Spraying contractors and larger farms need a six-rotor drone that sprays vines, vegetables and greenhouse roofs where a tractor cannot go. They buy through farm-machinery dealers, who keep the spares, so damaged parts must change with hand tools. One gloved person unfolds it beside a pickup, fills it, changes its battery and sends it off again. It holds its own position and height, and senses obstacles. It works in chemical mist and dust at 0 to 40 °C, is hosed down daily, and lands on rough grass.

It must take the battery that these customers already charge: 68.4 V, 2.1 kWh, 13.3 kg, 140 × 330 × 200 mm, with a latch ear at each end. Each arm's end shows a white light.

The maker machines, assembles and tests in-house. Its suppliers cover forgings, castings, sheet metal, tube, extrusions, composites, plastics, rubber, textiles, electronics and coatings.

| Target | Value |
|---|---|
| Yearly volume | 1,000 |
| Tank | 40 L |
| Payload | 50 kg |
| Mass with battery, without payload | 45 kg |
| Electrical power, loaded hover | 14 kW |
| Spraying flight on one battery | 0.14 h |
| Spray flow | at least 14 L/min |
| Filling from a hose | 40 L/min |
| Ready to fly, over the rotor discs | within 3.5 × 3.5 m |
| Folded without tools | within 1.5 × 1.2 m |
| Loaded touchdown | 0.4 g sideways, without tipping or damage |
| Works cost without battery | at most €5,500 |

# The design

**What 95 kg in the air asks for**

Aircraft and payload together weigh 95 kg, or 932 N, so each rotor lifts 155 N in hover. For gusts and steering I want nearly twice that, and take 290 N a rotor as the structural load. A touchdown with 0.4 g sideways adds 373 N at the ground.

A 1,016 mm propeller sweeps 0.81 m². Ideal hover power is 155.3^1.5 / √(2 × 1.2 × 0.81) = 1.39 kW a rotor. If 60% of the battery's power reaches the air, six take 13.9 kW. A 914 mm propeller would need 11% more and miss the 14 kW, so the larger one stays.

**Tank and battery between two rails**

A central plate with six radial arms is the obvious layout, but a tank nearly half a metre high would have to hang under it, on longer legs, and come out from below. Instead, two rails run fore and aft with a sealed pod at each end. The tank drops in between them from above, and the battery stands behind it. Each end of the frame carries one arm forward or aft and two sideways. The discs then cover 2.96 × 3.12 m, with over 50 mm between neighbours.

The balance point moves from about 20 mm ahead of the middle when full to about 45 mm behind it when empty. The rotors must trim that out.

**A frame that resists twist**

A moulded carbon body would be lighter, but means hand lay-up a thousand times a year. The cost aim decides for sawn 6061-T6 box sections, 25 × 65 mm, joined by forged corner forks. Rails have 2 mm walls and cross beams 3 mm.

An end arm twists its cross beam with 290 N × 0.61 m = 177 N m, half to each side. In the closed box that is 88,000 / (2 × 22 × 62 × 3) = 11 MPa of shear. An open channel of the same wall would see about 270 MPa and yield. Sleeves carry the fork bolts' pull across the hollow sections.

**Arms that fold and lock by hand**

Arm tubes are carbon, 40 × 36 mm. Bending at the knuckle's mouth is 290 N × 0.76 m = 220 N m, or 102 MPa. Aluminium of the same size would add 1.2 kg over six arms.

The side arms fold along the rails, the front pair rising and the rear pair falling, so that they pass each other. The end arms fold down. Folded, the aircraft measures about 1.19 × 1.02 m.

A side hinge carries 290 N × 0.834 m = 242 N m. If the pin takes it all, the two bushes, 36 mm apart, see 6.7 kN each. The fork's cheeks, 56 mm apart at their middles, hold the pin with 4.3 kN each, 10 mm outside the bushes. That bends a 10 mm pin at about 440 MPa, where a 12.9 shoulder screw yields at about 1,080; its fatigue belongs in the fork's tests.

The side hinges lean 13°, so lift tries to fold a front arm with 242 × sin 13° = 54 N m. The lock's hook, 69 mm from the pin, pulls at 17° to the fold and holds 54 / (0.069 × cos 17°) = 820 N. Hook and tooth meet on an arc about the lever's pivot, so this pull cannot lift the lever. An end arm's lift presses it into its fork.

**Rotors without gears**

A direct-drive outrunner avoids a gearbox in chemical mist. It gives 7 N m lasting and 14 N m at its peak; I estimate 7 N m for 155 N of lift, so hover leaves no lasting margin. Two 6002 bearings carry the shaft, the lower one fixed, the upper one floating on a wave washer.

At 3,900 rpm a 150 g blade with its centre 220 mm out pulls with 0.15 × 408² × 0.22 = 5.5 kN. A milled 7075 hub and a strap above it therefore hold both ends of each blade bolt.

**From filler to droplets**

The tank is rotationally moulded HDPE, 3.1 mm thick, holding about 41 L. This process makes a closed hollow shape with hand holds, from a cheaper tool than blow moulding. The strainer's 36 slots, 2.4 mm wide, pass about 48 L/min when 30 mm deep in liquid.

Two pumps give 8 L/min each, and an orifice at each of four spinning discs shares the flow. Discs allow droplet size to change with speed, which fixed nozzles do not. At 4 L/min and 16,000 rpm a disc needs 0.067 × 0.034² × 1,676 = 0.13 N m, above its motor's lasting 0.1 N m. Full flow is therefore limited to about 12,000 rpm.

**Keeping chemicals off the current**

Distribution boards and avionics sit in the two pods, behind foam gaskets and a seal for every lead and hose. Each arm's leads, and any hose, pass through frame, hinge and tube, with slack coiled in the tube for the fold. Each rotor has a 10 mm² pair, and 35 mm² leads join the pods. The battery's plug carries 300 A lasting, against 205 A at 14 kW and 225 A at the present mass. Radars, satellite receiver and flight controller are bought.

**Landing on grass**

Two bent hoops of 28 × 1.5 mm tube spread the load better than four feet. With the weight on one skid, each leg bends at the mouth of its bracket by 186 × 0.565 − 466 × 0.06 = 77 N m, about 98 MPa in plain tube. Two crossed braces tie the hoops together.

**Processes that suit a thousand a year**

- Corner forks are milled all over from 6061-T6 forgings.
- End forks, knuckles, levers, clamps and leg brackets are A380 die castings. They need draft and even walls; the lock collar is separate so that the end fork can leave its die.
- Pod bellies, tank seats and arm holders are moulded glass-filled nylon; the covers are ASA.
- Bulkheads, decks and battery tray are laser-cut sheet.
- Hubs are milled, shafts and blade bushes turned.
- Motors, controllers, pumps, carbon tubes and propeller blades are bought.

**Order of assembly and service**

Rails, beams and forks are bolted first, then bulkheads and legs. Bellies follow with their boards. Complete arms slide into the forks and are wired; decks and covers close the pods. Tray, pumps, battery and tank come last. The tank lifts out after two couplers and a sensor plug are undone by hand. The battery has two quarter-turn latches and one plug. An arm comes off with its hinge screw, after its leads are freed in the pod, any hose is pulled from the flow meter and the seal round them is cut.

**Check against the brief**

- Tank, 40 L: met, about 41 L, with little air above.
- Payload, 50 kg: missed with the present motors, whose lasting torque is too low (see hover power). With stronger ones it is to be tested; six rotors at 290 N give 1,740 N.
- Mass, 45 kg: missed. Estimates sum to 51.7 kg: battery 13.3, frame 10.3, legs 2.3, tank 2.4, pumps and electronics 2.8, arms 14.6, rotors 6.0. Arms and frame must lose 6.7 kg, plus whatever stronger motors add; where has to be worked out, and it may raise the cost. Hover then needs the 13.9 kW above, but 14.3 kW in the thinner air of 40 °C, so another 1.4 kg must go. Both figures hang on the assumed 60% and must be measured at 95 kg.
- Hover power, 14 kW: missed at that mass, about 15.4 kW. Motors then need about 7.5 N m until some liquid is gone. Overheated motors could drop the aircraft, so a type with more lasting torque must replace them, sized for a full tank in gusts at 40 °C.
- Flight, 0.14 h: to be tested. At the average mass of 77 kg, about 10 kW and 1 kW for spraying use 1.5 kWh.
- Flow, 14 L/min: not shown at working pressure. The pumps are rated at 16 L/min and 3.5 bar, and the orifices take about 2.3 bar at 14 L/min. Losses in filter, hoses, meter and valves have to be worked out against the pump's curve. The disc speed limit above applies.
- Filling, 40 L/min: met, about 48.
- Open size: met, 2.96 × 3.12 m.
- Folded size: met, 1.19 × 1.02 m, without tools.
- Battery interface: met in size, with 142 × 355 mm in the tray for 140 × 330 mm. The place of the pack's ears and its plug are assumed; the buyer has yet to confirm them.
- Touchdown, 0.4 g: to be tested. I estimate tipping at 0.46 g. At 0.5 g and 95 kg the leg bracket may reach 155 MPa, against 160 at yield; the excess mass makes that about 166, but at the 0.4 g asked for it stays below 135.
- Lights: met, one on each arm.
- Mist, dust, washing, temperature, rough grass, handling by one gloved person, sensing, and holding position and height: to be tested.
- Hand-tool repair: met for screwed parts; bonded knuckles and tubes change as an arm, which also needs fresh sealant.
- Volume: the forgings, castings and mouldings suit 1,000 a year.
- Cost, €5,500: not costed; parts, machining and assembly have to be priced before release. Sawn box sections, shared castings, the rotomoulded tank and bought drives serve it.

The corner fork sees an estimated 150 MPa near rotor peak. Die-cast A380 would leave only 1.07 against yield, with walls already thick for that process, and a broken fork drops the aircraft. It is therefore a machined 6061-T6 forging, which costs more: 240 / 150 leaves 1.6. It goes first to proof and fatigue tests. The model below has neither the stronger motors nor the lower mass yet; these, the fork's tests and the open points above hold up its release.

design.py (build123d, millimetres) builds the pieces and their assembly, and ends with product, the parts list, where each made piece names the folder of its shop programs. Its other words: bodies: what moves as one, the first standing still; joins: how the copies of a body hold; joints: a tree, each at 0 in the pose drawn; stops: copies that meet at the end of a range; followers: pushed along until they touch; springs: their two ends; cables: drawn only; order: each copy with the way it comes from, and how far; show: about six seconds of the product at work; limbs: a latch, tab or flap that bends as part of its piece; carries: the load of its use; yearly: how many are made in a year; spec: the ratings, loads, sizes and flows of such a product; drives: what moves each axis; tools: tool points with their payload; balances: it walks, flies, swims or balances. Part 1 of 5:

FILE: design.py
"""Six-rotor agricultural sprayer, 40 L: frame with two pods, six folding arms, drop-in tank and four disc atomizers."""

import functools
import math
from collections import namedtuple

from build123d import *


# Frame. The nose is +x; the rear pod is the front one turned half round.
FRAME_Z, FRAME_H, FRAME_END, FRAME_SIDE = 660, 65, 398, 207
FRAME_TOP, FRAME_LOW = FRAME_Z + FRAME_H / 2, FRAME_Z - FRAME_H / 2
BOX_W, BOX_R, RAIL_WALL, BEAM_WALL = 25, 1, 2, 3  # walls
FRAME_IN = FRAME_SIDE - BOX_W
BOLT_ROW = 22  # level bolts lie this far over and under the frame's middle
TOP_ROW = 190  # upright screws enter the rails at this y
CORNER_BOLT_XS, CORNER_BOLT_YS, END_BOLT_Y = (313, 330), (130, 164), 44
CORNER_STAGGER = 4.5  # the two rows of bolts follow the lean of the fork, so that each stands close to its cheek
CRUSH_D, CRUSH_FLANGE, CRUSH_FLANGE_T = 9, 13, 1  # sleeves carry the fork bolts' pull across the box sections; bonded in, they stay when a fork is changed
RIVET_NUTS = {4: (6, 6.9, 4.5), 5: (7, 7.9, 5.5)}  # hole, head, thread's length
WAY_X, WAY_D, TRUNK_X = 363, 28, 278  # cable ways in the rails
SHEET, BEND_R = 2, 2
BULKHEAD_X, BULKHEAD_EAR, BULKHEAD_LIP, BULKHEAD_SILL, BULKHEAD_WAY, VENT_HOLE = 232, 30, 28, 14, (155, -8), 6
LEG_X, LEG_BOLT_X, HOLDER_BOLT_Z = 236, 14, 17

# Pods
POD_X, POD_L, POD_R = 317, 162, 16
COVER_WALL, COVER_DRAFT, COVER_SHOULDER, COVER_H, COVER_BEVEL = 2.5, 2, 52, 66, 15
FACET_AT, FACET_TURN, FACET_LEAN = (77, 203, 30), 53, 38  # a facet on each of a cover's two outer corners
GASKET_T, GASKET_GAP, GASKET_W = 2, 1.4, 8
COVER_ROW, BELLY_ROW = 193.5, 195  # both rows lie outside the belly's gasket
COVER_SCREWS = [(x - POD_X, s * COVER_ROW) for x in (298, 383) for s in (1, -1)]
BELLY_SCREWS = [(x - POD_X, s * BELLY_ROW) for x in (285, 362) for s in (1, -1)]
ACCESS_D = 10.5  # the cover's screws go up through belly rim and rail
WINDOW_W, WINDOW_H, WINDOW_LAP = 250, 41, 5
POST_X, POST_Y, POST_H, POST_D = 47, 160, 117, 56
NOTCH_DEEP, NOTCH_W, NOTCH_FLOOR = 52, 176, 12
BELLY_Z, BELLY_H, BELLY_WALL, BELLY_RIM = FRAME_LOW - GASKET_GAP, 95, 2, 3
BELLY_ROWS = [(-BELLY_H, -55, 57, 168), (-45, -74, 76, 176), (-BELLY_RIM, -76, 78, 179)]  # z, x from, x to, half width
GROMMET_Y, GROMMET_HOLE, DRAINS = 135, 20, [(33, 150), (33, -150)]
LEAD_DS = {"plus": 6, "minus": 6, "signal": 4, "hose": 8, "atomizer": 4.5, "antenna": 3, "pump": 4.5, "sensor": 3}
# Where the leads pass the seals in a pod's walls
WAY_LANES = {"plus": (-3.5, 8), "minus": (-3.5, -8), "signal": (3.6, 6), "hose": (-5.2, 0), "atomizer": (2.6, 0), "antenna": (3.6, -6)}
BULKHEAD_LANES, BELLY_LANES = {"hose": (-2.5, 0), "sensor": (5, 0)}, {"hose": (3.6, 0), "pump": (-4.4, 0), "sensor": (-1.2, 6)}
WAY_BORE, WAY_SEAL_T, TRUNK_Y, TRUNK_LEAN, TRUNK_GAP = WAY_D - 2.5, 8, FRAME_SIDE - RAIL_WALL - 6, 30, 11
BOARD_W, BOARD_L, BOARD_R, BOARD_T, BOARD_UP = 96, 190, 4, 1.6, 29
BOARD_HOLES = [*((a * 40, b * 85) for a in (1, -1) for b in (1, -1)), (-23, 38), (20, -38)]
POWER_PLUGS = {"left atomizer": (14, 88), "right atomizer": (14, -88), "left pump": (-14, 88), "right pump": (-14, -88)}
BUS_PLUGS = {"deck": (4, -2), "trunk": (11.5, -2), "spray sensor": (7, 44),
             **{name: (7, -24 - 9 * k) for k, name in enumerate(("left", "end", "right", "flight sensor"))}}
BOARD_Z = BELLY_Z - BELLY_H + BOARD_UP
BAR_X, BAR_W, BAR_L, BAR_T, BAR_PITCH, BAR_SCREW_Y, BAR_RELIEF = 36, 18, 146, 5, 24, 66, 7
Lug = namedtuple("Lug", "bore barrel palm thick off")  # tube lugs for M6; off: the barrel from the screw
LUGS = {"Arm lug": Lug(5, 8, 14, 2.5, 12), "Trunk lug": Lug(9, 12, 17, 3, 14), "Battery lug": Lug(10.5, 14, 20, 3.5, 15)}
LUG_H, LUG_WASHER_T, BAR_WASHER_T = 24, 1.5, 1
DECK_X0, DECK_X1, DECK_W, DECK_SCREW_XS, DECK_SCREW_YS = 243, 389, 230, (250, 382), (95, 22)
RADAR_AT = (58, 78)  # beside the end arm, so that it looks past tube and motor
SOCKET_X, SOCKET_W, SOCKET_L, SOCKET_SCREWS = 273, 22, 60, [(-6, 42), (-6, -42)]
BATTERY_STATION, DRIVER_HOLE = 2 * BAR_PITCH, 16  # the deck has a hole over each battery lug's screw
SOCKET_SEAL_W, SOCKET_SEAL_T, FOAM_SQUEEZE = 5, 4, 0.3
DECK_WAYS, DECK_WINDOWS = [(320, 99), (320, -99)], [(324, 0, 30, 56), (317, 64, 44, 26), (317, -64, 44, 26), (367, -74, 24, 56)]

# Fold. Hinge frame: x along the arm from the bolt, y toward the open side of the fork.
TUBE_D, TUBE_BORE, TUBE_FROM, TUBE_PAST = 40, 36, 15, 43
PIVOT_Y, FOLD = 12, 99
KNUCKLE_R, KNUCKLE_DRAFT, KNUCKLE_RING, KNUCKLE_END, RING_R, RING_FLAT = 23, 0.75, 63.5, 75, 27, 26
KNUCKLE_SLOT, KNUCKLE_WEB, KNUCKLE_WAY, KNUCKLE_EAR, KNUCKLE_CORNER = 14, 3, 28, 17, 5  # an ear's radius about the pin
EAR_RIB_Y, EAR_RIB_W, EAR_RIB_Z = 7, 4.4, 10.5  # two ribs inside each ear flank the bore, where the pull crowds, and leave the wall thin enough to cast
PIN_D, PIN_L, PIN_THREAD, BUSH_D, BUSH_L, WASHER_T, PIN_WASHER_T = 10, 70, 13, 12, 10, 1.6, 2.5  # ISO 7379 shoulder screw: bushes and cheeks all bear on its ground shoulder
GUIDE_D, GUIDE_L = 14, 20  # a loose nylon roller on the pin, round which the leads fold
DRAG_D, DRAG_T, DRAG_GAP = 24, 2, 1.6  # friction washers let an end arm down gently and keep it folded
FORK_TIP, FORK_PLAY, FORK_BACK_PLAY, FORK_WALL, FORK_DRAFT, FORK_FRONT = 61.5, 0.55, 0.2, 3.4, 0.5, 26
BRIDGE_T, END_BRIDGE_T = 8, 3.5  # a side arm's thrust shears the short bridge between the cheeks
BRIDGE_CORNER, RELIEF_R, RELIEF_DEEP, RELIEF_LEAN = 7, 6, 5, 9  # that bridge meets each cheek in a round corner inside, and a round relief on its edge
FORK_IN = KNUCKLE_R + FORK_PLAY
FORK_OUT = FORK_IN + FORK_TIP * math.tan(math.radians(KNUCKLE_DRAFT)) + FORK_WALL
CHEEK, CHEEK_PAD_R = PIN_L / 2 - PIN_WASHER_T, 14  # a raised pad on each cheek bears the pin's washer, and carries the pin's load back to the flange
FLANGE_T, FOOT_T, END_FLANGE_T, FLANGE_H, FLANGE_W, FORK_ROOT_R = 4, 9, 7, 70, 103, 4  # a corner fork stands on a thick foot in its flange
WRAP_RIB_H, WRAP_RIB_Z, WRAP_RIB_TOP, WRAP_RIB_END = 9, 33, 41, 370  # two ribs on its flange carry the cross beam's twist round the frame's corner
WRAP_DRAFT, WRAP_INNER_DRAFT, WRAP_RIB_R, WRAP_RIB_ROUND, WRAP_RIB_END_R = 0.6, 1, 1.2, 24, 10  # they rise less than the arm is swept, so that a cutter along the arm clears them
WRAP_LIP_R, WRAP_LIP_PLAY = POD_R - 1, 0.5  # each rib fills the inside corner, clear of the rail and of the pod's round corner
COLLAR_FROM, COLLAR_T = 48, 4.5
COLLAR_SCREW_TURN = 33  # the collar's screw stands aside from the cradle's back, on which an end arm bears
LEVER_Y, LEVER_Z, LEVER_W, LEVER_DRAFT, LEVER_OPEN, TOOTH_Z = -10, 38, 15.2, 1, 23, 33
HOOK_R, HOOK_ANGLE, HOOK_ARC, HOOK_PLAY, HOOK_DEEP = 31, -17, 6, 0.15, 8.5  # hook and tooth meet on an arc about the lever's pivot, so the load can't lift the lever
CLOSER_Y, CLOSER_Z, CLOSER_D, CLOSER_WIRE, CLOSER_L, CLOSER_FREE, CLOSER_COILS = -32.5, 9, 10, 1.4, 30, 38, 11  # the spring that shuts the lever with 0.85 N m
LEVER_X = FORK_TIP + 1.5
CLOSER_X = LEVER_X + LEVER_W / 2
PIVOT_D, PIVOT_SPRING, PIVOT_FLATS, PIVOT_HEAD, ECCENTRIC = 12, 2, 17, 2.5, 0.6  # turning the lever's pivot draws the hook tight
LOCK_PIN_D, LOCK_PIN_L, LOCK_PIN_THREAD, LOCK_SEAT, LOCK_BOSS_D, LOCK_BOSS_L = 8, 30, 11, 11, 17, 22  # ISO 7379 shoulder screw, in a reamed seat of the collar
SIDE_PIVOT, SIDE_SWEEP, SIDE_ROLL, SIDE_REACH = (371.5, 234.5), 12, 13, 834
END_PIVOT, END_RISE, END_REACH = (476, 662), 7.7, 519

# Rotor unit. Motor frame: origin on the tube's axis under the motor, x outward, z along the shaft.
SADDLE_FROM, SADDLE_TO, SADDLE_WALL, SADDLE_TOP, EAR_T, EAR_Y, EAR_R = -186, 42, 2.5, 26, 4, 31, 6.5
MOTOR_EARS, STRAP_EARS = (-26, 26), (-153, -127)
BARE_FROM, BARE_TO, BARE_H = -116, -38, 14  # between its two clamps the saddle leaves the tube's sides bare
LINER_W, LINER_T, LINER_SQUEEZE, SHROUD_LINERS = 6, 2, 0.3, (*MOTOR_EARS, -135)  # the halves close on each other, and rubber strips press the tube into the saddle
ESC_FROM, ESC_TO, ESC_HALF, ESC_ROOF, ESC_FIN, ESC_SEAM, ESC_WAY = -188, -60, 29, 50, 7, -137, -164
DRAIN_FROM, DRAIN_TO = -181, -161  # a slit under each side of the controller's cover lets water out
ESC_SIZE, ESC_X = (80, 44, 22), -108
ESC_NOSE, ESC_PLUG_D, ESC_PLUG_H = 12, 20, 13  # the controller's socket looks down into the tube's hole
PLUG_FLANGE_T, PLUG_SCREW_Y = 3, 14  # two screws lock the plug in it
KEY_PIN_D, KEY_PIN_L = 8, 3  # a pin in the saddle's seat enters the tube, and sets the direction of thrust
SHROUD_FROM, SHROUD_DEEP, SHROUD_HALF, SHROUD_WALL, SOCKET_DEEP, HOSE_X = -176, 38, 26, 2, 56, -140
SHROUD_DRAINS, SHROUD_DRAIN_W, SHROUD_DRAIN_L = (-86, -36, 0, 33.5), 6, 18  # slots across its floor empty each bay before it runs over into the stalk
BASE_D, BASE_T, TOWER_D, TOWER_TOP = 100, 4, 42, 62
BEARING_D, BEARING_BORE, BEARING_W, BEARING_RING = 32, 15, 9, 20.4
BEARING_ZS, PRELOAD_T = (33, 53), 1.5  # the lower bearing is fixed; the upper one floats on a wave washer
VENT_W, VENTS = 22, 8  # the cooling air leaves under the bell's rim
STATOR_D, STATOR_Z, STATOR_H, SLOTS, POLES = 98, 43, 22, 36, 42
BELL_D, BELL_LOW, BELL_SKIRT, BELL_TOP, YOKE_T, MAGNET_T = 108, 35, 70, 76, 2, 2.5
SHAFT_HEAD_D, SHAFT_HEAD_H = 20, 3
HUB_R, HUB_END_R, HUB_T, HUB_H, BLADE_X, PILLAR = 23, 13, 13, 27, 37, (28, 16, 4)
HUB_SCREWS = [(a * 9, b * 15) for a in (1, -1) for b in (1, -1)]
PILLAR_SCREWS, PILLAR_TAP = [(a * 7, 0) for a in (1, -1)], 9
STRAP_T, STRAP_W, ROOT_R, ROOT_T, PROP_R, BLADE_SWING = 4, 24, 16, 12, 508, (118, 132)
BLADE_Z = BELL_TOP + HUB_T + 1 + ROOT_T / 2
# radius, leading edge, chord, pitch angle, thickness, rise
BLADE_ROWS = [(46, 12, 24, 0, 10, 0), (64, 14, 30, 4, 9, 0), (90, 22, 60, 14, 8, 2), (122, 31, 86, 16, 7, 3), (170, 32, 86, 14.5, 6.5, 3),
              (250, 30, 76, 10, 5.5, 0),
              (340, 27, 66, 7.5, 4.5, -4), (430, 24, 57, 6, 3.5, -9), (470, 21, 52, 5.5, 3, -12), (493, 13, 44, 5, 2.5, -14), (PROP_R, -8, 22, 5, 1.5, -15)]
SHANK_R, BLADE_BORE = 70, 12  # the blade's shank is oval as far as this radius
LAMP_D, LAMP_RIM, LAMP_H, LAMP_BOARD_D = 44, 8, 14, 33

# Atomizers. Frame: origin in the top of the cap, z up, +x toward the valve.
STALK_D, STALK_WALL, STALK_TOP, STALK_L, STALK_KINK, STALK_R, STALK_IN = 24, 1.2, 24, 195, 12, 100, 40
CAP_TOP_D, CAP_D, CAP_H, BODY_D, BODY_LOW_D, BODY_STEP, BODY_FLOOR, BODY_H = 48, 55, 54, 57, 50, 94, 134, 153
VALVE_X, VALVE_D, VALVE_TOP, VALVE_SHELF = 38, 18, 28, 6
ORIFICE_D = 2.3  # 4 L/min at 3 bar: it shares a pump's flow evenly between front and rear
PANEL_NUT_FLATS, PANEL_NUT_T = 14, 2  # M12x1
PIPE_D, PIPE_WALL, PIPE_TOP, PIPE_L, PIPE_BEND, PIPE_R, PIPE_END = 8, 1, 34, 98, 60, 16, 13
DISC_D, DISC_Z, VANES = 68, 165, 24
SPINNER_D, SPINNER_L, SPINNER_SCREW = 38, 60, 14
BODY_DRAIN_R, BODY_DRAIN_W, BODY_DRAIN_L = 19, 5, 10  # slots under the motor's rim let out what comes down the stalk
ROD_AT, ROD_D, ROD_L = -360, 14, 215

# Landing gear
LEG_D, LEG_WALL, LEG_LEAN, LEG_SPLAY, LEG_R, LEG_TOP = 28, 1.5, 6.2, 16, 60, 16
SKID_DRAIN_X, SKID_DRAIN_D = 300, 5  # a hole under each end of a skid lets out what enters the legs' open tops
COMPASS_D, COMPASS_L, COMPASS_DOWN = 24.6, 44, 340  # inside the front right leg, far from the power leads and the motors
SLEEVE_WALL, SLEEVE_L, LEG_PINS, PLATE_W, PLATE_T = 4, 66, (32, 56), 44, 6.5
SPINE_W, SPINE_H, SPINE_WALL, SPINE_DRAFT = 17.6, 21.5, 3.2, 3  # a hollow spine carries the leg's sway up between the screws
BRACE_D, BRACE_WALL, BRACE_Z, TEE_WALL, TEE_L, TEE_SOCKET, CLAMP_GAP = 16, 1, 217, 3, 48, 84, 0.5
HOLDER_W, HOLDER_Y, HOLDER_Z, JAW_R, HOLDER_WALL, PAD_T, PAD_GAP = 28, 59.3, 85.4, 26, 3.5, 12, 34

# Tank: rows of z over the seats, x from, x to, half width, corner
SEAT_H, SEAT_XS, SEAT_L, SEAT_NOSE, SEAT_DIP, SEAT_BOLT = 32, (-48.5, 195.5), 60, 22, 10, 15  # the noses stand 1 mm off the tank's corners
KEY_X, KEY_H, HAND_HOLDS = 12, 45, {1: (56, 82), -1: (71, 52)}  # a post on the left rail enters only the wider hand hold: the tank fits one way
TANK_Z, TANK_WALL, TANK_R = FRAME_TOP + SEAT_H, 3.1, 7
TANK_LOW = [(-382, 25, 188, 128, 34), (-300, -15, 212, 172, 38), (-200, -65, 212, 172, 38), (0, -65, 212, 172, 38)]
TANK_TOP = [(0, -80, 232, 204, 26), (70, -80, 232, 204, 26), (100, -58, 210, 182, 20), (110, 5, 166, 114, 20)]
NECK_AT, NECK_LEAN, NECK_D, NECK_H, NECK_BORE, NECK_BLEND, NECK_EDGE = (105, -101, 112), 21, 112, 42, 96, 3, 6
OUTLET_X, OUTLET_D, SENSOR_AT, SENSOR_D = 105, 25, (105, 60), 22
OUTLET_PORT, COUPLER_L, SENSOR_DOWN, SENSOR_PLUG_L = (-32, 9.5, -13), 24, 18, 18
WAIST_D = 104  # the band lies in a waist under the neck's bead, which takes the lid's pull
BAND_Z, BAND_H, BAND_T, RIM_H, LID_D, LID_H, LID_HINGE, LID_TURN, LID_OPEN = 17, 12, 3, 12, 124, 20, 73, -42, 52
RIM_LIP, CATCH_T, CATCH_W, BARB, BARB_W, CATCH_PRESS = 58.6, 1.8, 22, 1.1, 10, 5  # a tongue in the lid's skirt hooks under the rim's lip; bent out by so many degrees it lets go

# Battery bay
BATTERY, BATTERY_X, BATTERY_Z = (140, 330, 200), -154, 474
TRAY_W, TRAY_BOLTS, TRAY_Z, LATCH_X = 124, (-52, 52), 466, BATTERY_X
TRAY_FLOOR_W, TRAY_LIP, TRAY_LIP_L = BATTERY[0] + 2 * (SHEET + 1), 24, 340  # two lips stiffen the floor and hold the pack fore and aft
LATCH_HALF, LATCH_L, LATCH_TAIL, LATCH_TURN, LATCH_POST_D, LATCH_BORE = 8.5, 44, 21, 90, 4.2, 10
DETENT_R, DETENT_HOLE, DETENT_GAP = 13, 3.4, 0.2  # a ball plunger in each latch
BALL_PLUNGER_D, BALL_PLUNGER_L, BALL_PLUNGER_NOSE, BALL_PLUNGER_S = 8, 16, 4.5, 1.5  # thread, length, ball, stroke
BALL_PLUNGER_SLOT, BALL_PLUNGER_DEEP = 1.2, 1.5
PUMP_Y, PUMP_FEET = 105, [(a * 30, b * 28) for a in (1, -1) for b in (1, -1)]

LEAD_IN = 0.5
CLEAR = {3: 3.4, 4: 4.5, 5: 5.5, 6: 6.6, 8: 8.4}
PITCH = {3: 0.5, 4: 0.7, 5: 0.8, 6: 1, 8: 1.25, 12: 1, 16: 1.5, 20: 1.5}
UP = (Align.CENTER, Align.CENTER, Align.MIN)
BOTH = (1, -1)
Drilled = namedtuple("Drilled", "at along d depth tap ream sink", defaults=(0, False, 0))  # tap: the thread's length in a hole of major diameter d; sink: a countersink's diameter


def sin(a):
    return math.sin(math.radians(a))


def cos(a):
    return math.cos(math.radians(a))


def tan(a):
    return math.tan(math.radians(a))


def seat(at, normal=(0, 0, 1), x=None):
    """A place whose z points along normal."""
    return Location(Plane(at, x_dir=x, z_dir=normal))


def spot(place, *at):
    return (place * Pos(*at)).position


def way(place, *along):
    return (spot(place, *along) - place.position).normalized()


def peg(d, at, along, length, draft=0):
    """A cylinder, or a cone that narrows by its draft from d at its foot."""
    plane = Plane(at, z_dir=along)
    return Solid.make_cone(d / 2, d / 2 - length * tan(draft), length, plane) if draft else Solid.make_cylinder(d / 2, length, plane)


def turned(profile):
    """A solid of revolution about z from corners (r, z)."""
    return Solid.revolve(Face(Wire.make_polygon([(r, 0, z) for r, z in profile])), 360, Axis.Z)


def outline(corners):
    """A face from corners (x, y) or (x, y, radius). A radius shrinks if its sides are too short for it."""
    points, radii = [Vector(c[:2]) for c in corners], [c[2] if len(c) > 2 else 0 for c in corners]
    runs = [points[k] - points[k - 1] for k in range(len(points))]
    turns = [tan(a.get_angle(b) / 2) for a, b in zip(runs, runs[1:] + runs[:1])]
    wanted = [r * t for r, t in zip(radii, turns)]
    room = [min(1, 0.96 * run.length / (wanted[k] + wanted[k - 1] + 1e-9)) for k, run in enumerate(runs)]
    arcs = []
    for k, point in enumerate(points):
        after = (k + 1) % len(points)
        cut = wanted[k] * min(room[k], room[after])
        arcs.append((point - runs[k].normalized() * cut, runs[k], point + runs[after].normalized() * cut))
    edges = []
    for k, (start, heading, end) in enumerate(arcs):
        edges.append(Edge.make_line(arcs[k - 1][2], start))
        if (end - start).length > 1e-6:
            edges.append(Edge.make_tangent_arc(start, heading, end))
    face = Face(Wire(edges))
    return face if face.normal_at().Z > 0 else -face


def oblong(x0, x1, y0, y1, r=0):
    return outline([(x0, y0, r), (x1, y0, r), (x1, y1, r), (x0, y1, r)])


def drafted(face, plane, length, draft):
    """A prism on the plane that narrows by its draft, or widens if that is negative."""
    if draft < 0:
        far = Face(face.outer_wire().offset_2d(abs(length) * tan(-draft), Kind.INTERSECTION))
        return drafted(far if far.normal_at().Z > 0 else -far, plane.offset(length), -length, -draft)
    return Solid.extrude_taper(plane * (face if length > 0 else -face), plane.z_dir * length, draft)


def block(x0, x1, y0, y1, z0, z1):
    return Solid.make_box(x1 - x0, y1 - y0, z1 - z0, Plane((x0, y0, z0)))


def faceted(rings):
    """A solid with flat faces through rings of corners."""
    sides = [[a[k - 1], a[k], b[k], b[k - 1]] for a, b in zip(rings, rings[1:]) for k in range(len(a))]
    return Solid(Shell([Face(Wire.make_polygon(corners)) for corners in (rings[0], rings[-1], *sides)])).fix()


def drill(holes):
    """Cuts the holes in the part that is being built."""
    for h in holes:
        add(peg(h.d - PITCH[h.d] if h.tap else h.d, h.at, h.along, h.depth), mode=Mode.SUBTRACT)
        if h.tap:
            add(peg(h.d, h.at, h.along, h.tap), mode=Mode.SUBTRACT)
        if h.sink:
            add(peg(h.sink, h.at, h.along, max(1, (h.sink - h.d) / 2), 45), mode=Mode.SUBTRACT)


def drilled(blank, holes):
    with BuildPart() as piece:
        add(blank)
        drill(holes)
    return piece.part


# ---------------------------------------------------------------- Frame

RAIL_Y, BEAM_X = FRAME_SIDE - BOX_W / 2, FRAME_END - BOX_W / 2
SEAT_SCREWS, TRAY_SCREWS = [x + s * SEAT_BOLT for x in SEAT_XS for s in BOTH], [BATTERY_X + x for x in TRAY_BOLTS]
WALL_DRILL = 7  # a drill goes this deep to pass one wall


def nut_hole(d, at, along):
    hole, head, _ = RIVET_NUTS[d]
    return Drilled(at, along, hole, WALL_DRILL, sink=head)


def rail_nuts(s):
    """The rivet nuts' holes; s is 1 in the left rail."""
    outer, row = s * BOX_W / 2, s * (TOP_ROW - RAIL_Y)
    return [*(nut_hole(5, (e * LEG_X + a * LEG_BOLT_X, outer, b * BOLT_ROW), (0, -s, 0)) for e in BOTH for a in BOTH for b in BOTH),
            *(nut_hole(5, (0, outer, b * HOLDER_BOLT_Z), (0, -s, 0)) for b in BOTH),
            *(nut_hole(5, (e * (LEG_X + LEG_BOLT_X), -outer, b * BOLT_ROW), (0, s, 0)) for e in BOTH for b in BOTH),
            *(nut_hole(5, (x, row, FRAME_H / 2), (0, 0, -1)) for x in (*SEAT_SCREWS, *TRAY_SCREWS, LATCH_X, *([KEY_X] if s > 0 else []))),
            *(nut_hole(5, (e * (POD_X + x), s * (y - RAIL_Y), -FRAME_H / 2), (0, 0, 1)) for x, y in BELLY_SCREWS[::2] for e in BOTH)]


def sleeved(at, along):
    """A fork bolt's two holes, drilled from inside the frame: the near wall passes the sleeve, and the far wall stops it."""
    return [Drilled(at, along, CLEAR[6], BOX_W + 3), Drilled(at, along, CRUSH_D, WALL_DRILL)]


def rail_holes(s):
    inner, row = -s * BOX_W / 2, s * (COVER_ROW - RAIL_Y)
    return [*rail_nuts(s),
            *(h for e in BOTH for x in CORNER_BOLT_XS for b in BOTH for h in sleeved((e * x + b * CORNER_STAGGER, inner, b * BOLT_ROW), (0, s, 0))),
            *(Drilled((e * WAY_X, inner, 0), (0, s, 0), WAY_D, BOX_W + 10) for e in BOTH),
            *(Drilled((e * TRUNK_X, inner, 0), (0, s, 0), WAY_D, 12) for e in BOTH),
            *(Drilled((e * (POD_X + x), row, b * FRAME_H / 2), (0, 0, -b), d, WALL_DRILL) for x, y in COVER_SCREWS[::2] for e in BOTH for b,
              d in ((1, CLEAR[5]), (-1, ACCESS_D)))]


END_WAY_Z = END_PIVOT[1] - (END_PIVOT[0] - BEAM_X) * tan(END_RISE)
BEAM_NUTS = [nut_hole(4, (DECK_SCREW_XS[1] - BEAM_X, s * DECK_SCREW_YS[1], FRAME_H / 2), (0, 0, -1)) for s in BOTH]
BEAM_HOLES = [
    *(h for y in (*CORNER_BOLT_YS, END_BOLT_Y) for s in BOTH for b in BOTH for h in sleeved((-BOX_W / 2, s * y, b * BOLT_ROW), (1, 0, 0))),
    Drilled((BOX_W / 2, 0, END_WAY_Z - FRAME_Z), (-1, 0, 0), WAY_D, BOX_W + 10), *BEAM_NUTS]


def rail(s):
    with BuildPart() as box:
        Box(2 * FRAME_END, BOX_W, FRAME_H)
        fillet(box.edges().filter_by(Axis.X), BOX_R)
        Box(2 * FRAME_END, BOX_W - 2 * RAIL_WALL, FRAME_H - 2 * RAIL_WALL, mode=Mode.SUBTRACT)
        drill(rail_holes(s))
    return box.part


def make_left_rail():
    return rail(1)


def make_right_rail():
    return rail(-1)


def make_cross_beam():
    with BuildPart() as beam:
        Box(BOX_W, 2 * FRAME_IN, FRAME_H)
        fillet(beam.edges().filter_by(Axis.Y), BOX_R)
        Box(BOX_W - 2 * BEAM_WALL, 2 * FRAME_IN, FRAME_H - 2 * BEAM_WALL, mode=Mode.SUBTRACT)
        drill(BEAM_HOLES)
    return beam.part


Bush = namedtuple("Bush", "bore d length flange thick", defaults=(0, 0))  # the body runs down from z = 0, and the flange up
RAIL_SLEEVE, BEAM_SLEEVE = (Bush(CLEAR[6], CRUSH_D - 0.1, BOX_W - wall, CRUSH_FLANGE, CRUSH_FLANGE_T) for wall in (RAIL_WALL, BEAM_WALL))


def bush(size):
    with BuildPart() as part:
        with Locations((0, 0, -size.length)):
            Cylinder(size.d / 2, size.length, align=UP)
        if size.flange:
            Cylinder(size.flange / 2, size.thick, align=UP)
        Hole(size.bore / 2)
    return part.part


def make_rail_sleeve():
    return bush(RAIL_SLEEVE)


def make_beam_sleeve():
    return bush(BEAM_SLEEVE)


def bent(line, plane, width):
    """Sheet with square bends: line is its middle, as corners on the plane."""
    points = [Vector(p) for p in line]
    runs = [(b - a).normalized() for a, b in zip(points, points[1:])]
    sides = []
    for s in BOTH:
        beside = [Vector(-r.Y, r.X) * (s * SHEET / 2) for r in runs]
        corners = [(*tuple(p + u + v)[:2], BEND_R + SHEET * (s * a.cross(b).Z < 0)) for p, u, v, a, b in zip(points[1:], beside, beside[1:], runs, runs[1:])]
        sides.append([tuple(points[0] + beside[0])[:2], *corners, tuple(points[-1] + beside[-1])[:2]])
    return Solid.extrude(plane.offset(-width / 2) * outline(sides[0] + sides[1][::-1]), plane.z_dir * width)


EAR_HOLE, EAR_HOLE_X = 6, LEG_X + LEG_BOLT_X - BULKHEAD_X
BULKHEAD_EAR_H, BULKHEAD_LIP_W, CLINCH_HOLE = FRAME_H - 2 * (SHEET + BEND_R), 2 * (FRAME_IN - SHEET - BEND_R) - 4, 5.4


def make_bulkhead():
    """Closes a pod toward the bay. Its ears are screwed to the rails, its lip carries the deck, and lip and sill take the two gaskets."""
    mid, edge = SHEET / 2, SHEET + BEND_R
    with BuildPart() as wall:
        add(bent([(BULKHEAD_EAR, FRAME_IN - mid), (mid, FRAME_IN - mid), (mid, mid - FRAME_IN), (BULKHEAD_EAR, mid - FRAME_IN)], Plane.XY, BULKHEAD_EAR_H))
        add(bent([(BULKHEAD_SILL, mid - FRAME_H / 2), (mid, mid - FRAME_H / 2), (mid, FRAME_H / 2 - mid), (BULKHEAD_LIP, FRAME_H / 2 - mid)], Plane.XZ, BULKHEAD_LIP_W))
        drill([Drilled((EAR_HOLE_X, s * FRAME_IN, b * BOLT_ROW), (0, -s, 0), EAR_HOLE, edge) for s in BOTH for b in BOTH])
        drill([Drilled((DECK_SCREW_XS[0] - BULKHEAD_X, s * DECK_SCREW_YS[0], FRAME_H / 2), (0, 0, -1), CLINCH_HOLE, edge) for s in BOTH])
        drill([Drilled((0, s * BULKHEAD_WAY[0], BULKHEAD_WAY[1]), (1, 0, 0), GROMMET_HOLE, SHEET) for s in BOTH])
        drill([Drilled((0, 0, 0), (1, 0, 0), VENT_HOLE, SHEET)])
    return wall.part


CORNER_SEAL = (BULKHEAD_SILL, FRAME_IN - BULKHEAD_LIP_W / 2, (FRAME_H - BULKHEAD_EAR_H) / 2)


def make_corner_seal():
    """Fills the bend relief between the bulkhead's lip or sill and the rail, level with the gasket's seat."""
    with BuildPart() as seal:
        Box(*CORNER_SEAL)
    return seal.part


TRAY_H, TRAY_WALL_Y = FRAME_TOP - TRAY_Z, FRAME_IN - BEND_R - 0.5
TRAY_SLOTS = [(x, y) for x in (-40, 0, 40) for y in (-45, 45)]
TRAY_SLOT, TRAY_WINDOW, TRAY_WINDOW_Z, METER_FEET = (44, 12), (84, 150, 12), 95, [(s * 32, 0) for s in BOTH]
TRAY_NUTS = [*((x, s * PUMP_Y + y) for s in BOTH for x, y in PUMP_FEET), *METER_FEET]


# From the latch's screw, on the left flange: its post, and the ball's holes for shut and open. The right flange has them turned half round.
LATCH_POST = (-LATCH_HALF - LATCH_POST_D / 2, LATCH_HALF + LATCH_POST_D / 2)
LATCH_HOLES = [(0, 0, CLEAR[5]), (*LATCH_POST, LATCH_POST_D), (0, DETENT_R, DETENT_HOLE), (DETENT_R, 0, DETENT_HOLE)]
FLANGE_HOLES = [(s * x, s * (TOP_ROW + y), d) for s in BOTH for x, y, d in (*LATCH_HOLES, *((x, 0, CLEAR[5]) for x in TRAY_BOLTS))]


def make_battery_tray():
    """A slotted stirrup that hangs on the rails. Its floor is a channel, with the pumps under it."""
    x, y, mid = (TRAY_FLOOR_W - SHEET) / 2, TRAY_WALL_Y - SHEET / 2, SHEET / 2
    with BuildPart() as tray:
        add(bent([(-FRAME_SIDE, TRAY_H + mid), (-y, TRAY_H + mid), (-y, mid), (y, mid), (y, TRAY_H + mid), (FRAME_SIDE, TRAY_H + mid)], Plane.YZ, TRAY_W))
        add(bent([(-x, TRAY_LIP), (-x, mid), (x, mid), (x, TRAY_LIP)], Plane.XZ, TRAY_LIP_L))
        with BuildSketch():
            with Locations(TRAY_SLOTS):
                SlotOverall(*TRAY_SLOT, rotation=90)
            with Locations(TRAY_NUTS):
                Circle(CLINCH_HOLE / 2)
        extrude(amount=SHEET, mode=Mode.SUBTRACT)
        with BuildSketch(Plane.XZ):
            with Locations((0, TRAY_WINDOW_Z)):
                RectangleRounded(*TRAY_WINDOW)
        extrude(amount=FRAME_SIDE, both=True, mode=Mode.SUBTRACT)
        drill([Drilled((x, y, TRAY_H), (0, 0, 1), d, SHEET) for x, y, d in FLANGE_HOLES])
    return tray.part


PLUNGER_HOLES = [Drilled((0, DETENT_R, LEVER_W), (0, 0, -1), BALL_PLUNGER_D, LEVER_W + 5, LEVER_W + 2.5)]


@functools.cache
def latch_blank():
    """A quarter-turn button: its tongue swings over the battery's ear, and its rim is the grip. One post stops it both ways, and a ball clicks home at
    each end."""
    with BuildPart() as latch:
        add(drafted(oblong(-LATCH_HALF, LATCH_HALF, -LATCH_L, LATCH_TAIL, 7), Plane.XY, LEVER_W, 1))
        add([drafted(oblong(3 - LATCH_HALF, LATCH_HALF - 3, 3 - LATCH_L, -7.4, 1.5), Plane.XY.offset(LEVER_W), 3 - LEVER_W, 1),
             peg(LATCH_BORE + 0.3, (0, 0, LEVER_W), (0, 0, -1), LEVER_W, 0.5), peg(6.4, (0, DETENT_R, LEVER_W), (0, 0, -1), LEVER_W, 0.5),
             *(peg(3, (s * 5, 7.4, LEVER_W), (0, 0, -1), LEVER_W - 3, 1) for s in BOTH)], mode=Mode.SUBTRACT)
    return latch.part


def make_battery_latch():
    return drilled(latch_blank(), PLUNGER_HOLES)


LATCH_PIVOT = Bush(5.2, LATCH_BORE - 0.15, LEVER_W + PIVOT_SPRING, 15, PIVOT_HEAD)


def make_latch_pivot():
    """Its screw clamps it to the tray, and the latch turns on it under a wave spring."""
    return bush(LATCH_PIVOT)


def seat_plan(inset=0):
    half, back, knee = SEAT_L / 2 - inset, FRAME_SIDE - TOP_ROW - inset, FRAME_IN - TOP_ROW + inset * tan(22.5)
    nose, tip = FRAME_IN - SEAT_NOSE - TOP_ROW + inset, SEAT_L / 2 - SEAT_NOSE - inset * tan(22.5)
    r = 6 - inset
    return outline([(half, back, r), (-half, back, r), (-half, knee, r), (-tip, nose, r), (tip, nose, r), (half, knee, r)])


def make_tank_seat():
    """A ribbed cup, open to the top. The tank's shoulder rests on its rim, and its nose, which dips under the shoulder's blend, holds the tank's corner."""
    knee = FRAME_IN - TOP_ROW
    dip = outline([(knee, SEAT_H), (knee - SEAT_DIP, SEAT_H - SEAT_DIP, 4), (knee - 2 * SEAT_NOSE, SEAT_H - SEAT_DIP), (knee - 2 * SEAT_NOSE, SEAT_H)])
    with BuildPart() as cup:
        add(drafted(seat_plan(), Plane.XY, SEAT_H, 0.75))
        add(drafted(seat_plan(3), Plane.XY.offset(SEAT_H), 4 - SEAT_H, 0.75), mode=Mode.SUBTRACT)
        add(drafted(oblong(-1.4, 1.4, knee - SEAT_NOSE + 1.5, FRAME_SIDE - TOP_ROW - 1.5), Plane.XY.offset(3), SEAT_H - 3, 0.5))
        add(drafted(oblong(1.5 - SEAT_L / 2, SEAT_L / 2 - 1.5, knee, knee + 2.8), Plane.XY.offset(3), SEAT_H - 3, 0.5))  # a cross rib widens the shoulder's bed
        add(Solid.extrude(Plane.YZ.offset(-SEAT_L) * dip, (2 * SEAT_L, 0, 0)), mode=Mode.SUBTRACT)
        with Locations([(s * SEAT_BOLT, 0) for s in BOTH]):
            Hole(CLEAR[5] / 2)
    return cup.part


HOLDER_HOLES = [Drilled((0, HOLDER_WALL + 1, b * HOLDER_BOLT_Z), (0, -1, 0), CLEAR[5], 9) for b in BOTH]
HOLDER_PLANE = Plane((-HOLDER_W / 2, 0, 0), x_dir=(0, 1, 0), z_dir=(1, 0, 0))


@functools.cache
def arm_holder_blank():
    """A foot on the rail and two jaws in which the folded side arms lie. The sketch is y out from the rail, and z."""
    jaw_out, lip = JAW_R + HOLDER_WALL + 0.5, HOLDER_Y + 14
    upper = [(0, FRAME_H / 2, 2), (HOLDER_Y - jaw_out, HOLDER_Z - 10, 20), (HOLDER_Y - jaw_out, HOLDER_Z + jaw_out, 27), (lip, HOLDER_Z + jaw_out, 1.5),
             (lip, HOLDER_Z + JAW_R, 1.5),
             (HOLDER_Y - JAW_R, HOLDER_Z + JAW_R, 23), (HOLDER_Y - JAW_R, HOLDER_Z - JAW_R, 23), (lip, HOLDER_Z - JAW_R, 1.5), (lip, HOLDER_Z - jaw_out, 1.5),
             (HOLDER_Y - 10, HOLDER_Z - jaw_out, 8), (22, 26, 12)]
    pocket = [(HOLDER_WALL + 0.5, FRAME_H / 2 - 1.5, 2), (HOLDER_Y - jaw_out + 2.2, HOLDER_Z - 13, 0.8), (HOLDER_Y - 22, HOLDER_Z - 24, 12),
              (HOLDER_Y - 12, HOLDER_Z - 28.6, 0.8), (17.5, 28.5, 2), (17.5, 23, 1), (30, 23)]
    with BuildPart() as holder:
        add(drafted(outline(upper + [(y, -z, r) for y, z, r in upper[::-1]]), HOLDER_PLANE, HOLDER_W, 0.6))
        add(drafted(outline(pocket + [(c[0], -c[1], *c[2:]) for c in pocket[::-1]]), HOLDER_PLANE.offset(HOLDER_W), HOLDER_WALL - HOLDER_W, 0.6),
            mode=Mode.SUBTRACT)
    return holder.part


def make_arm_holder():
    return drilled(arm_holder_blank(), HOLDER_HOLES)


PAD_OUT = JAW_R + 0.08
PAD_HALF = [(-PAD_OUT, PAD_OUT, 23.08), (13, PAD_OUT), (13, 22), (10.5, PAD_GAP / 2 - 0.7, 2), (2, 20.8), (-20.3, 20.8, 19.5)]
PAD = PAD_HALF + [(c[0], -c[1], *c[2:]) for c in PAD_HALF[::-1]]


def make_holder_pad():
    """Lines a jaw. Its two lips close behind the folded arm's tube."""
    with BuildPart() as pad:
        extrude(outline(PAD), PAD_T)
    return pad.part


# ---------------------------------------------------------------- Landing gear

HOOP_H = (FRAME_LOW - LEG_D / 2) / cos(LEG_LEAN)
HOOP_LEG = HOOP_H / cos(LEG_SPLAY)
HOOP_KNEE = LEG_X + HOOP_H * tan(LEG_SPLAY)
# A hoop's frame: origin on the rail's lower outer edge, y up along the legs' plane, z outward.
HOOPS = [Rot(0, 0, turn) * Pos(0, -FRAME_SIDE, FRAME_LOW) * Rot(90 - LEG_LEAN, 0, 0) for turn in (0, 180)]


def leg_point(hand, down):
    return Vector(hand * (LEG_X + down * sin(LEG_SPLAY)), -down * cos(LEG_SPLAY), 0)


def tube_along(path, d, wall):
    with BuildPart(mode=Mode.PRIVATE) as tube:
        with BuildSketch(Plane(path @ 0, z_dir=path % 0)):
            Circle(d / 2)
            Circle(d / 2 - wall, mode=Mode.SUBTRACT)
        sweep(path=path)
    return tube.part


HOOP_HOLES = [Drilled(leg_point(hand, down) + (0, 0, LEG_D / 2), (0, 0, -1), CLEAR[5], LEG_D + 4) for hand in BOTH for down in LEG_PINS]
HOOP_HOLES += [Drilled((hand * SKID_DRAIN_X, -HOOP_H - LEG_D / 2, 0), (0, 1, 0), SKID_DRAIN_D, WALL_DRILL) for hand in BOTH]
HOOP_HOLES += [Drilled(leg_point(1, COMPASS_DOWN) - (0, 0, LEG_D / 2), (0, 0, 1), CLEAR[3], WALL_DRILL)]


def make_hoop():
    """Two legs, and between them the skid that sinks into the grass."""
    with BuildLine() as path:
        FilletPolyline(leg_point(-1, LEG_TOP), leg_point(-1, HOOP_LEG), leg_point(1, HOOP_LEG), leg_point(1, LEG_TOP), radius=LEG_R)
    with BuildPart() as hoop:
        add(tube_along(path.wire(), LEG_D, LEG_WALL))
        drill(HOOP_HOLES)
    return hoop.part


PIN_SEAT = LEG_D / 2 + SLEEVE_WALL + 1  # the bolts' seats, from the leg's axis
PLATE_PLANE = Plane((0, 0, 0), x_dir=(1, 0, 0), z_dir=(0, -sin(LEG_LEAN), cos(LEG_LEAN)))
PLATE_HOLES = [Drilled(PLATE_PLANE.from_local_coords((a * LEG_BOLT_X, FRAME_H / 2 + b * BOLT_ROW, PLATE_T)), -PLATE_PLANE.z_dir, CLEAR[5], PLATE_T + 3)
               for a in BOTH for b in BOTH]


def sleeve(start, gap):
    """Half a sleeve along -y over z = gap, with two bolt seats."""
    with BuildPart(mode=Mode.PRIVATE) as half:
        add(peg(LEG_D + 2 * SLEEVE_WALL, (0, -start, 0), (0, -1, 0), SLEEVE_L - start))
        add([peg(12, (0, -down, PIN_SEAT), (0, 0, -1), 8, -5) for down in LEG_PINS])
        add(block(-30, 30, -100, 10, -30, gap), mode=Mode.SUBTRACT)
        add(drafted(oblong(-30, 30, -SLEEVE_L, -start), Plane.XY.offset(gap), 25, 2), mode=Mode.INTERSECT)
    return half.part


def pin_holes():
    return [peg(CLEAR[5] + 1.6, (0, -down, 0), (0, 0, 1), PIN_SEAT, 2.5) for down in LEG_PINS]


def behind_plate():
    return Solid.extrude(PLATE_PLANE * oblong(-150, 150, -10, 150), PLATE_PLANE.z_dir * -40)


def leg_seat(hand):
    return Rot(0, 0, hand * LEG_SPLAY) * drafted(oblong(-20, 20, -100, 1 - LEG_TOP), Plane.XY, 20,
                                                 3).intersect(peg(LEG_D, (0, 0, 0), (0, -1, 0), 90)).solids()[0]


def spine(hand, wall):
    """The bracket's spine, or with a wall its core. It follows the leg as far as the rail's edge, and runs out between the upper screws."""
    crest = [(2, SPINE_H), (14, SPINE_H)]
    rows = [(SLEEVE_WALL + 2 - LEG_TOP, SPINE_H - 1), *crest, (50, SPINE_H - 7.7)] if wall else [(-LEG_PINS[0] - 10, PIN_SEAT), (-LEG_PINS[0] + 8, PIN_SEAT), *crest,
                                                                                                (FRAME_H - 9, PLATE_T + 6)]
    rings = []
    for k, (y, top) in enumerate(rows):
        lean = {0: 1, len(rows) - 1: -1}.get(k, 0) * tan(SPINE_DRAFT)
        corners = [(a, y + lean * z, z) for a, z in ((-1, -1), (1, -1), (1, top - wall), (-1, top - wall))]
        rings.append([(hand * max(0, 2 - y) * tan(LEG_SPLAY) + a * (SPINE_W / 2 - wall - z * tan(SPINE_DRAFT)), y, z) for a, y, z in corners])
    return faceted(rings)


@functools.cache
def leg_bracket_blank(hand):
    """A strap on the rail that runs on as the outer half of the leg's socket. hand: 1 where the leg splays toward +x."""
    leg = Rot(0, 0, hand * LEG_SPLAY)
    with BuildPart() as bracket:
        add(drafted(outline([(-PLATE_W / 2, FRAME_H, 5), (-PLATE_W / 2, -2), (PLATE_W / 2, -2), (PLATE_W / 2, FRAME_H, 5)]), PLATE_PLANE, PLATE_T, 10))
        edges = [[(a * PLATE_W / 2, 1), (hand * 6 + a * 24.5, -20, 20), (hand * 14 + a * 17.5, -48, 1)] for a in (-1, 1)]  # flanges stiffen the socket's rim
        add(drafted(outline(edges[0] + edges[1][::-1]), Plane.XY, PLATE_T, 2))
        add(leg * sleeve(LEG_TOP - SLEEVE_WALL, 0))
        add(spine(hand, 0))
        add(spine(hand, SPINE_WALL), mode=Mode.SUBTRACT)
        add(behind_plate(), mode=Mode.SUBTRACT)
        add(block(-60, 60, -100, 0, -20, 0), mode=Mode.SUBTRACT)
        add(leg_seat(hand), mode=Mode.SUBTRACT)
        add([leg * pin for pin in pin_holes()], mode=Mode.SUBTRACT)
    return bracket.part


def make_leg_bracket_a():
    return drilled(leg_bracket_blank(1), PLATE_HOLES)


def make_leg_bracket_b():
    return drilled(leg_bracket_blank(-1), PLATE_HOLES)


def make_leg_cap():
    with BuildPart() as cap:
        add(sleeve(sum(LEG_PINS) - SLEEVE_L, CLAMP_GAP))
        add([peg(LEG_D, (0, 0, 0), (0, -1, 0), 90), *pin_holes()], mode=Mode.SUBTRACT)
    return cap.part


def brace_point(hoop, hand, z):
    return spot(HOOPS[hoop], *leg_point(hand, (FRAME_LOW - z) / cos(LEG_LEAN) / cos(LEG_SPLAY)))

# The braces cross, one over the other. A tee's frame: origin on the leg's axis, x along the brace, the leg in the xy plane.
TEES = []
for hand in BOTH:
    for hoop in (0, 1):
        here, there = (brace_point(k, hand, BRACE_Z - hand * (BRACE_D / 2 + 1)) for k in (hoop, 1 - hoop))
        leg_up = way(HOOPS[hoop], -hand * sin(LEG_SPLAY), cos(LEG_SPLAY), 0)
        TEES.append(seat(here, (there - here).cross(leg_up), there - here))
TEE_ANGLE = round(way(TEES[0], 1, 0, 0).get_angle(way(HOOPS[0], -sin(LEG_SPLAY), cos(LEG_SPLAY), 0)), 2)
BRACE_L = round(min((TEES[k].position - TEES[k + 1].position).length for k in (0, 2))) - 44
TEE_SCREWS, TEE_BOSS = [(25, 12.5), (17.5, -12.5), (-20 * sin(TEE_ANGLE), 20 * cos(TEE_ANGLE))], 8


def make_brace():
    with BuildPart() as brace:
        add(peg(BRACE_D, (-BRACE_L / 2, 0, 0), (1, 0, 0), BRACE_L))
        add(peg(BRACE_D - 2 * BRACE_WALL, (-BRACE_L / 2, 0, 0), (1, 0, 0), BRACE_L), mode=Mode.SUBTRACT)
    return brace.part


TEE_LEG = Vector(cos(TEE_ANGLE), sin(TEE_ANGLE), 0)


def tee_rooms(side):
    """The seats of leg and brace, and the screws' holes: clear in the front half, and pilots in the back."""
    holes = [peg(3.9 if side > 0 else 2.9, (x, y, side * CLAMP_GAP), (0, 0, side), TEE_BOSS, 0.6) for x, y in TEE_SCREWS]
    return [peg(LEG_D, TEE_LEG * -TEE_L, TEE_LEG, 2 * TEE_L), peg(BRACE_D, (0, 0, 0), (1, 0, 0), TEE_SOCKET + 5), *holes]


def tee_half(side):
    """Half of a tee that three screws draw onto leg and brace; side is 1 for the half that lies toward +z."""
    gap = side * CLAMP_GAP
    with BuildPart() as tee:
        for d, along, start, end, reach in ((LEG_D, TEE_LEG, -TEE_L / 2, TEE_L / 2, 20), (BRACE_D, Vector(1, 0, 0), 0, TEE_SOCKET, 14)):
            ends = drafted(oblong(start, end, -reach, reach), Plane((0, 0, gap), x_dir=along, z_dir=(0, 0, 1)), side * reach, 2)
            add(peg(d + 2 * TEE_WALL, along * start, along, end - start).intersect(ends).solids())
        add(drafted(outline([(9, -20, 3), (25, -18, 6), (40, -8), (40, 8), (32, 19, 6), (18, 20, 3)]), Plane.XY.offset(gap), side * TEE_WALL, 3))
        add([peg(9, (x, y, gap), (0, 0, side), TEE_BOSS, 2) for x, y in TEE_SCREWS])
        add(tee_rooms(side), mode=Mode.SUBTRACT)
    return tee.part


def make_tee_front():
    return tee_half(1)


def make_tee_back():
    return tee_half(-1)


# ---------------------------------------------------------------- Pods
# A pod is a sealed box. Cover and belly close on foam gaskets, the frame's joints and the bulkhead's ears are bedded in sealant, and every lead and hose
# passes the wall in a seal of its own size. It breathes through a membrane, and two valves in its floor let liquid out and none in.
# Its board is varnished, its lugs are greased, and the hoses pass through it without a joint.


def stacked(rows, r):
    """A solid through rounded oblongs (z, x from, x to, half width)."""
    return Solid.make_loft([Pos(0, 0, z) * oblong(x0, x1, -w, w, r).outer_wire() for z, x0, x1, w in rows], ruled=True)


@functools.cache
def cover_body(wall):
    """The cover's outside, or with a wall the room in it."""
    lean = COVER_SHOULDER * tan(COVER_DRAFT)
    rows = [(0, wall), (COVER_SHOULDER - wall * 0.4, lean + wall), (COVER_H - wall, COVER_BEVEL + wall * 0.45)]
    body = stacked([(z, inset - POD_L / 2, POD_L / 2 - inset, FRAME_SIDE - inset) for z, inset in rows], POD_R - wall)
    body = body.fillet(8 - wall, [e for e in body.edges() if e.bounding_box().size.Z < 1e-3 and e.center().Z > 1])
    for s in BOTH:
        x, y, z = FACET_AT
        facet = Plane((x, s * y, z), z_dir=(cos(FACET_LEAN) * cos(FACET_TURN), s * cos(FACET_LEAN) * sin(FACET_TURN), sin(FACET_LEAN)))
        body = body.split(facet.offset(-wall), Keep.BOTTOM)
        body = body.fillet(6 - wall, body.faces().filter_by(facet)[0].edges())
    return body


def notch(wall):
    """The recess in the rear cover in which the battery's plug sits."""
    x, half = NOTCH_DEEP - POD_L / 2 + wall, NOTCH_W / 2 + wall
    return drafted(outline([(-POD_L, -half - 22), (x, 20 - half, 10 + wall), (x, half - 20, 10 + wall), (-POD_L, half + 22)]),
                   Plane.XY.offset(NOTCH_FLOOR - wall), COVER_H, -3)


def posts(wall):
    return [peg(POST_D - 2 * wall, (POST_X, s * POST_Y, 45), (0, 0, 1), POST_H - 45 - wall, 3) for s in BOTH]


@functools.cache
def cover_skin(front, wall):
    with BuildPart(mode=Mode.PRIVATE) as skin:
        add(cover_body(wall))
        if front:
            add(posts(wall))
            fillet(skin.edges().group_by(Axis.Z)[-1], 4 - wall)
        else:
            add(notch(wall), mode=Mode.SUBTRACT)
    return skin.part


def window_opening():
    return Solid.extrude(Plane.YZ.offset(POD_L / 2 - 6) * outline([(-WINDOW_W / 2 - 4, -1), (WINDOW_W / 2 + 4, -1), (WINDOW_W / 2 - 3, WINDOW_H, 7),
            (3 - WINDOW_W / 2, WINDOW_H, 7)]), (8, 0, 0))


def cover_openings(front):
    if front:
        return [window_opening(), *(peg(12.5, (POST_X, s * POST_Y, POST_H - 6), (0, 0, 1), 8) for s in BOTH)]
    x = SOCKET_X - POD_X
    return [window_opening(), Solid.extrude(Plane.XY.offset(NOTCH_FLOOR - 5) * oblong(x - SOCKET_W / 2 - 1, x + SOCKET_W / 2 + 1, -SOCKET_L / 2 - 1,
            SOCKET_L / 2 + 1, 4), (0, 0, 6))]


def cover(front):
    boss_h = COVER_H + GASKET_GAP
    bosses = [peg(10.6, (x, y, -GASKET_GAP), (0, 0, 1), boss_h,
                  -0.5).intersect(cover_body(COVER_WALL / 2) + block(-POD_L, POD_L, -FRAME_SIDE, FRAME_SIDE, -5, 1)).solids()[0] for x, y in COVER_SCREWS]
    outside, room = cover_skin(front, 0), cover_skin(front, COVER_WALL)
    with BuildPart() as shell:
        add(outside)
        add(room, mode=Mode.SUBTRACT)
        add(bosses)
        for x, y in COVER_SCREWS:  # an insert's seat, and the core beyond it
            add([peg(6, (x, y, -GASKET_GAP), (0, 0, 1), 9), *peg(6, (x, y, 9 - GASKET_GAP), (0, 0, 1), COVER_H, 0.5).intersect(room).solids()],
                mode=Mode.SUBTRACT)
        add(cover_openings(front), mode=Mode.SUBTRACT)
        add([Solid.extrude(Plane.XY.offset(COVER_H - 0.5) * oblong(-22, 48, s * 98 - 24, s * 98 + 24, 4), (0, 0, 1)) for s in BOTH], mode=Mode.SUBTRACT)  # label fields
    return shell.part


def make_front_cover():
    return cover(True)


def make_rear_cover():
    return cover(False)


PANE_HALF = WINDOW_W / 2 + 4 + WINDOW_LAP
PANE = [(-PANE_HALF, 0), (PANE_HALF, 0), (PANE_HALF, WINDOW_H + WINDOW_LAP, 6), (-PANE_HALF, WINDOW_H + WINDOW_LAP, 6)]


def make_window():
    """A dark pane behind the cover's end wall, through which the obstacle radar looks."""
    with BuildPart() as pane:
        extrude(outline(PANE), SHEET)
    return pane.part


GASKET_OUT, GASKET_IN = (POD_L, 2 * FRAME_SIDE, POD_R), (POD_L - 10, 2 * (FRAME_SIDE - GASKET_W), POD_R - GASKET_W)
BELLY_GASKET_OUT, BELLY_GASKET_IN = (POD_L, 2 * FRAME_IN + 11, 6), (POD_L - 13, 2 * FRAME_IN - 4, 3)


def foam_frame(outside, inside, thick):
    with BuildPart() as gasket:
        with BuildSketch():
            RectangleRounded(*outside)
            RectangleRounded(*inside, mode=Mode.SUBTRACT)
        extrude(amount=thick)
    return gasket.part


def make_gasket():
    return foam_frame(GASKET_OUT, GASKET_IN, GASKET_T)


def make_belly_gasket():
    """Stuck to the belly's rim."""
    return foam_frame(BELLY_GASKET_OUT, BELLY_GASKET_IN, GASKET_T)


@functools.cache
def belly_body(wall):
    (z0, a0, b0, w0), knee, (z2, a2, b2, w2) = BELLY_ROWS
    rows = [(z0 + wall, a0 + wall * 0.6, b0 - wall * 0.7, w0 - wall * 0.85), (knee[0] + wall * 0.2, knee[1] + wall, knee[2] - wall, knee[3] - wall),
            (z2 + BELLY_RIM * bool(wall), a2 + wall, b2 - wall, w2 - wall)]
    body = stacked(rows, 18 - wall)
    return body.fillet(6 - wall, [e for e in body.edges() if e.bounding_box().size.Z < 1e-3 and e.center().Z < rows[0][0] + 1])


UMBRELLA_HOLES = [(0, 0), *((5.5 * cos(a), 5.5 * sin(a)) for a in range(0, 360, 90))]  # an umbrella valve's stem, and the ways that it covers


def belly_holes():
    """Slots for its own screws, which take up the moulding's shrinkage, and holes that pass the cover's."""
    slots = [drafted(oblong(x - 2.8, x + 2.8, y - 3.8, y + 3.8, 2.6), Plane.XY.offset(-BELLY_RIM), BELLY_RIM + GASKET_GAP, -1) for x, y in BELLY_SCREWS]
    return [*slots, *(peg(ACCESS_D + 0.5, (x, y, 0), (0, 0, -1), BELLY_RIM) for x, y in COVER_SCREWS)]


def make_belly():
    """The ribbed tub under a pod. The distribution board stands on its six posts."""
    floor = BELLY_WALL - BELLY_H
    ribs = [drafted(oblong(x - 1, x + 1, -115, 115), Plane.XY.offset(floor - 1), 9, 1) for x in (-40, 40)]
    ribs += [drafted(oblong(-48, 48, y - 1, y + 1), Plane.XY.offset(floor - 1), 9, 1) for y in (-112, -85, -45, 45, 85, 112)]
    back = BULKHEAD_X - POD_X + 2
    rim = [(back, FRAME_IN + 6, 4), (back + 26, FRAME_IN + 6, 6), (back + 40, FRAME_SIDE - 2, 6), (POD_L / 2, FRAME_SIDE - 2, POD_R)]  # cut back for the legs
    with BuildPart() as belly:
        add(Solid.extrude(outline(rim + [(x, -y, r) for x, y, r in rim[::-1]]), (0, 0, -BELLY_RIM)))
        add(belly_body(0))
        add(belly_body(BELLY_WALL), mode=Mode.SUBTRACT)
        add(ribs)
        for x, y in BOARD_HOLES:
            add(peg(9, (x, y, BOARD_UP - BELLY_H), (0, 0, -1), BOARD_UP - 2, -1))
            add([peg(5, (x, y, BOARD_UP - BELLY_H), (0, 0, -1), 7), peg(5, (x, y, BOARD_UP - BELLY_H - 7), (0, 0, -1), BOARD_UP - 7 - BELLY_WALL, 0.5)],
                mode=Mode.SUBTRACT)
        add([peg(12, (x, y, 0), (0, 0, 1), GASKET_GAP, 2) for x, y in BELLY_SCREWS])  # they set the gasket's squeeze
        add(belly_holes(), mode=Mode.SUBTRACT)
        drill([Drilled((0, s * GROMMET_Y, -BELLY_H), (0, 0, 1), GROMMET_HOLE, BELLY_WALL) for s in BOTH])
        drill([Drilled((x + u, y + v, -BELLY_H), (0, 0, 1), 3, BELLY_WALL) for x, y in DRAINS for u, v in UMBRELLA_HOLES])
    return belly.part


SOCKET_SEAL_IN = (SOCKET_W, SOCKET_L, 4)
SOCKET_SEAL_OUT = (SOCKET_W + 2 * SOCKET_SEAL_W, SOCKET_L + 2 * SOCKET_SEAL_W, 4 + SOCKET_SEAL_W)


def make_socket_seal():
    """Keeps the rain that gathers in the rear cover's recess off the bus bars."""
    return foam_frame(SOCKET_SEAL_OUT, SOCKET_SEAL_IN, SOCKET_SEAL_T)


DECK_HOLES = [*((x, s * y, CLEAR[4]) for x, y in zip(DECK_SCREW_XS, DECK_SCREW_YS) for s in BOTH), *((SOCKET_X + x, y, CLINCH_HOLE) for x, y in SOCKET_SCREWS),
              *((x, y, GROMMET_HOLE) for x, y in DECK_WAYS), *((POD_X + a * BAR_X, BATTERY_STATION, DRIVER_HOLE) for a in BOTH)]


def make_deck():
    """The avionics plate over the distribution board."""
    with BuildPart() as deck:
        with BuildSketch():
            add(oblong(DECK_X0 - POD_X, DECK_X1 - POD_X, -DECK_W / 2, DECK_W / 2, 6))
            for x, y, d in DECK_HOLES:
                with Locations((x - POD_X, y)):
                    Circle(d / 2, mode=Mode.SUBTRACT)
            with Locations((SOCKET_X - POD_X, 0)):
                RectangleRounded(SOCKET_W + 1, SOCKET_L + 1, 3, mode=Mode.SUBTRACT)
            for x, y, length, width in DECK_WINDOWS:
                with Locations((x - POD_X, y)):
                    RectangleRounded(length, width, 5, mode=Mode.SUBTRACT)
        extrude(amount=SHEET)
    return deck.part


BAR_STATIONS = [k * BAR_PITCH for k in range(-2, 3)]
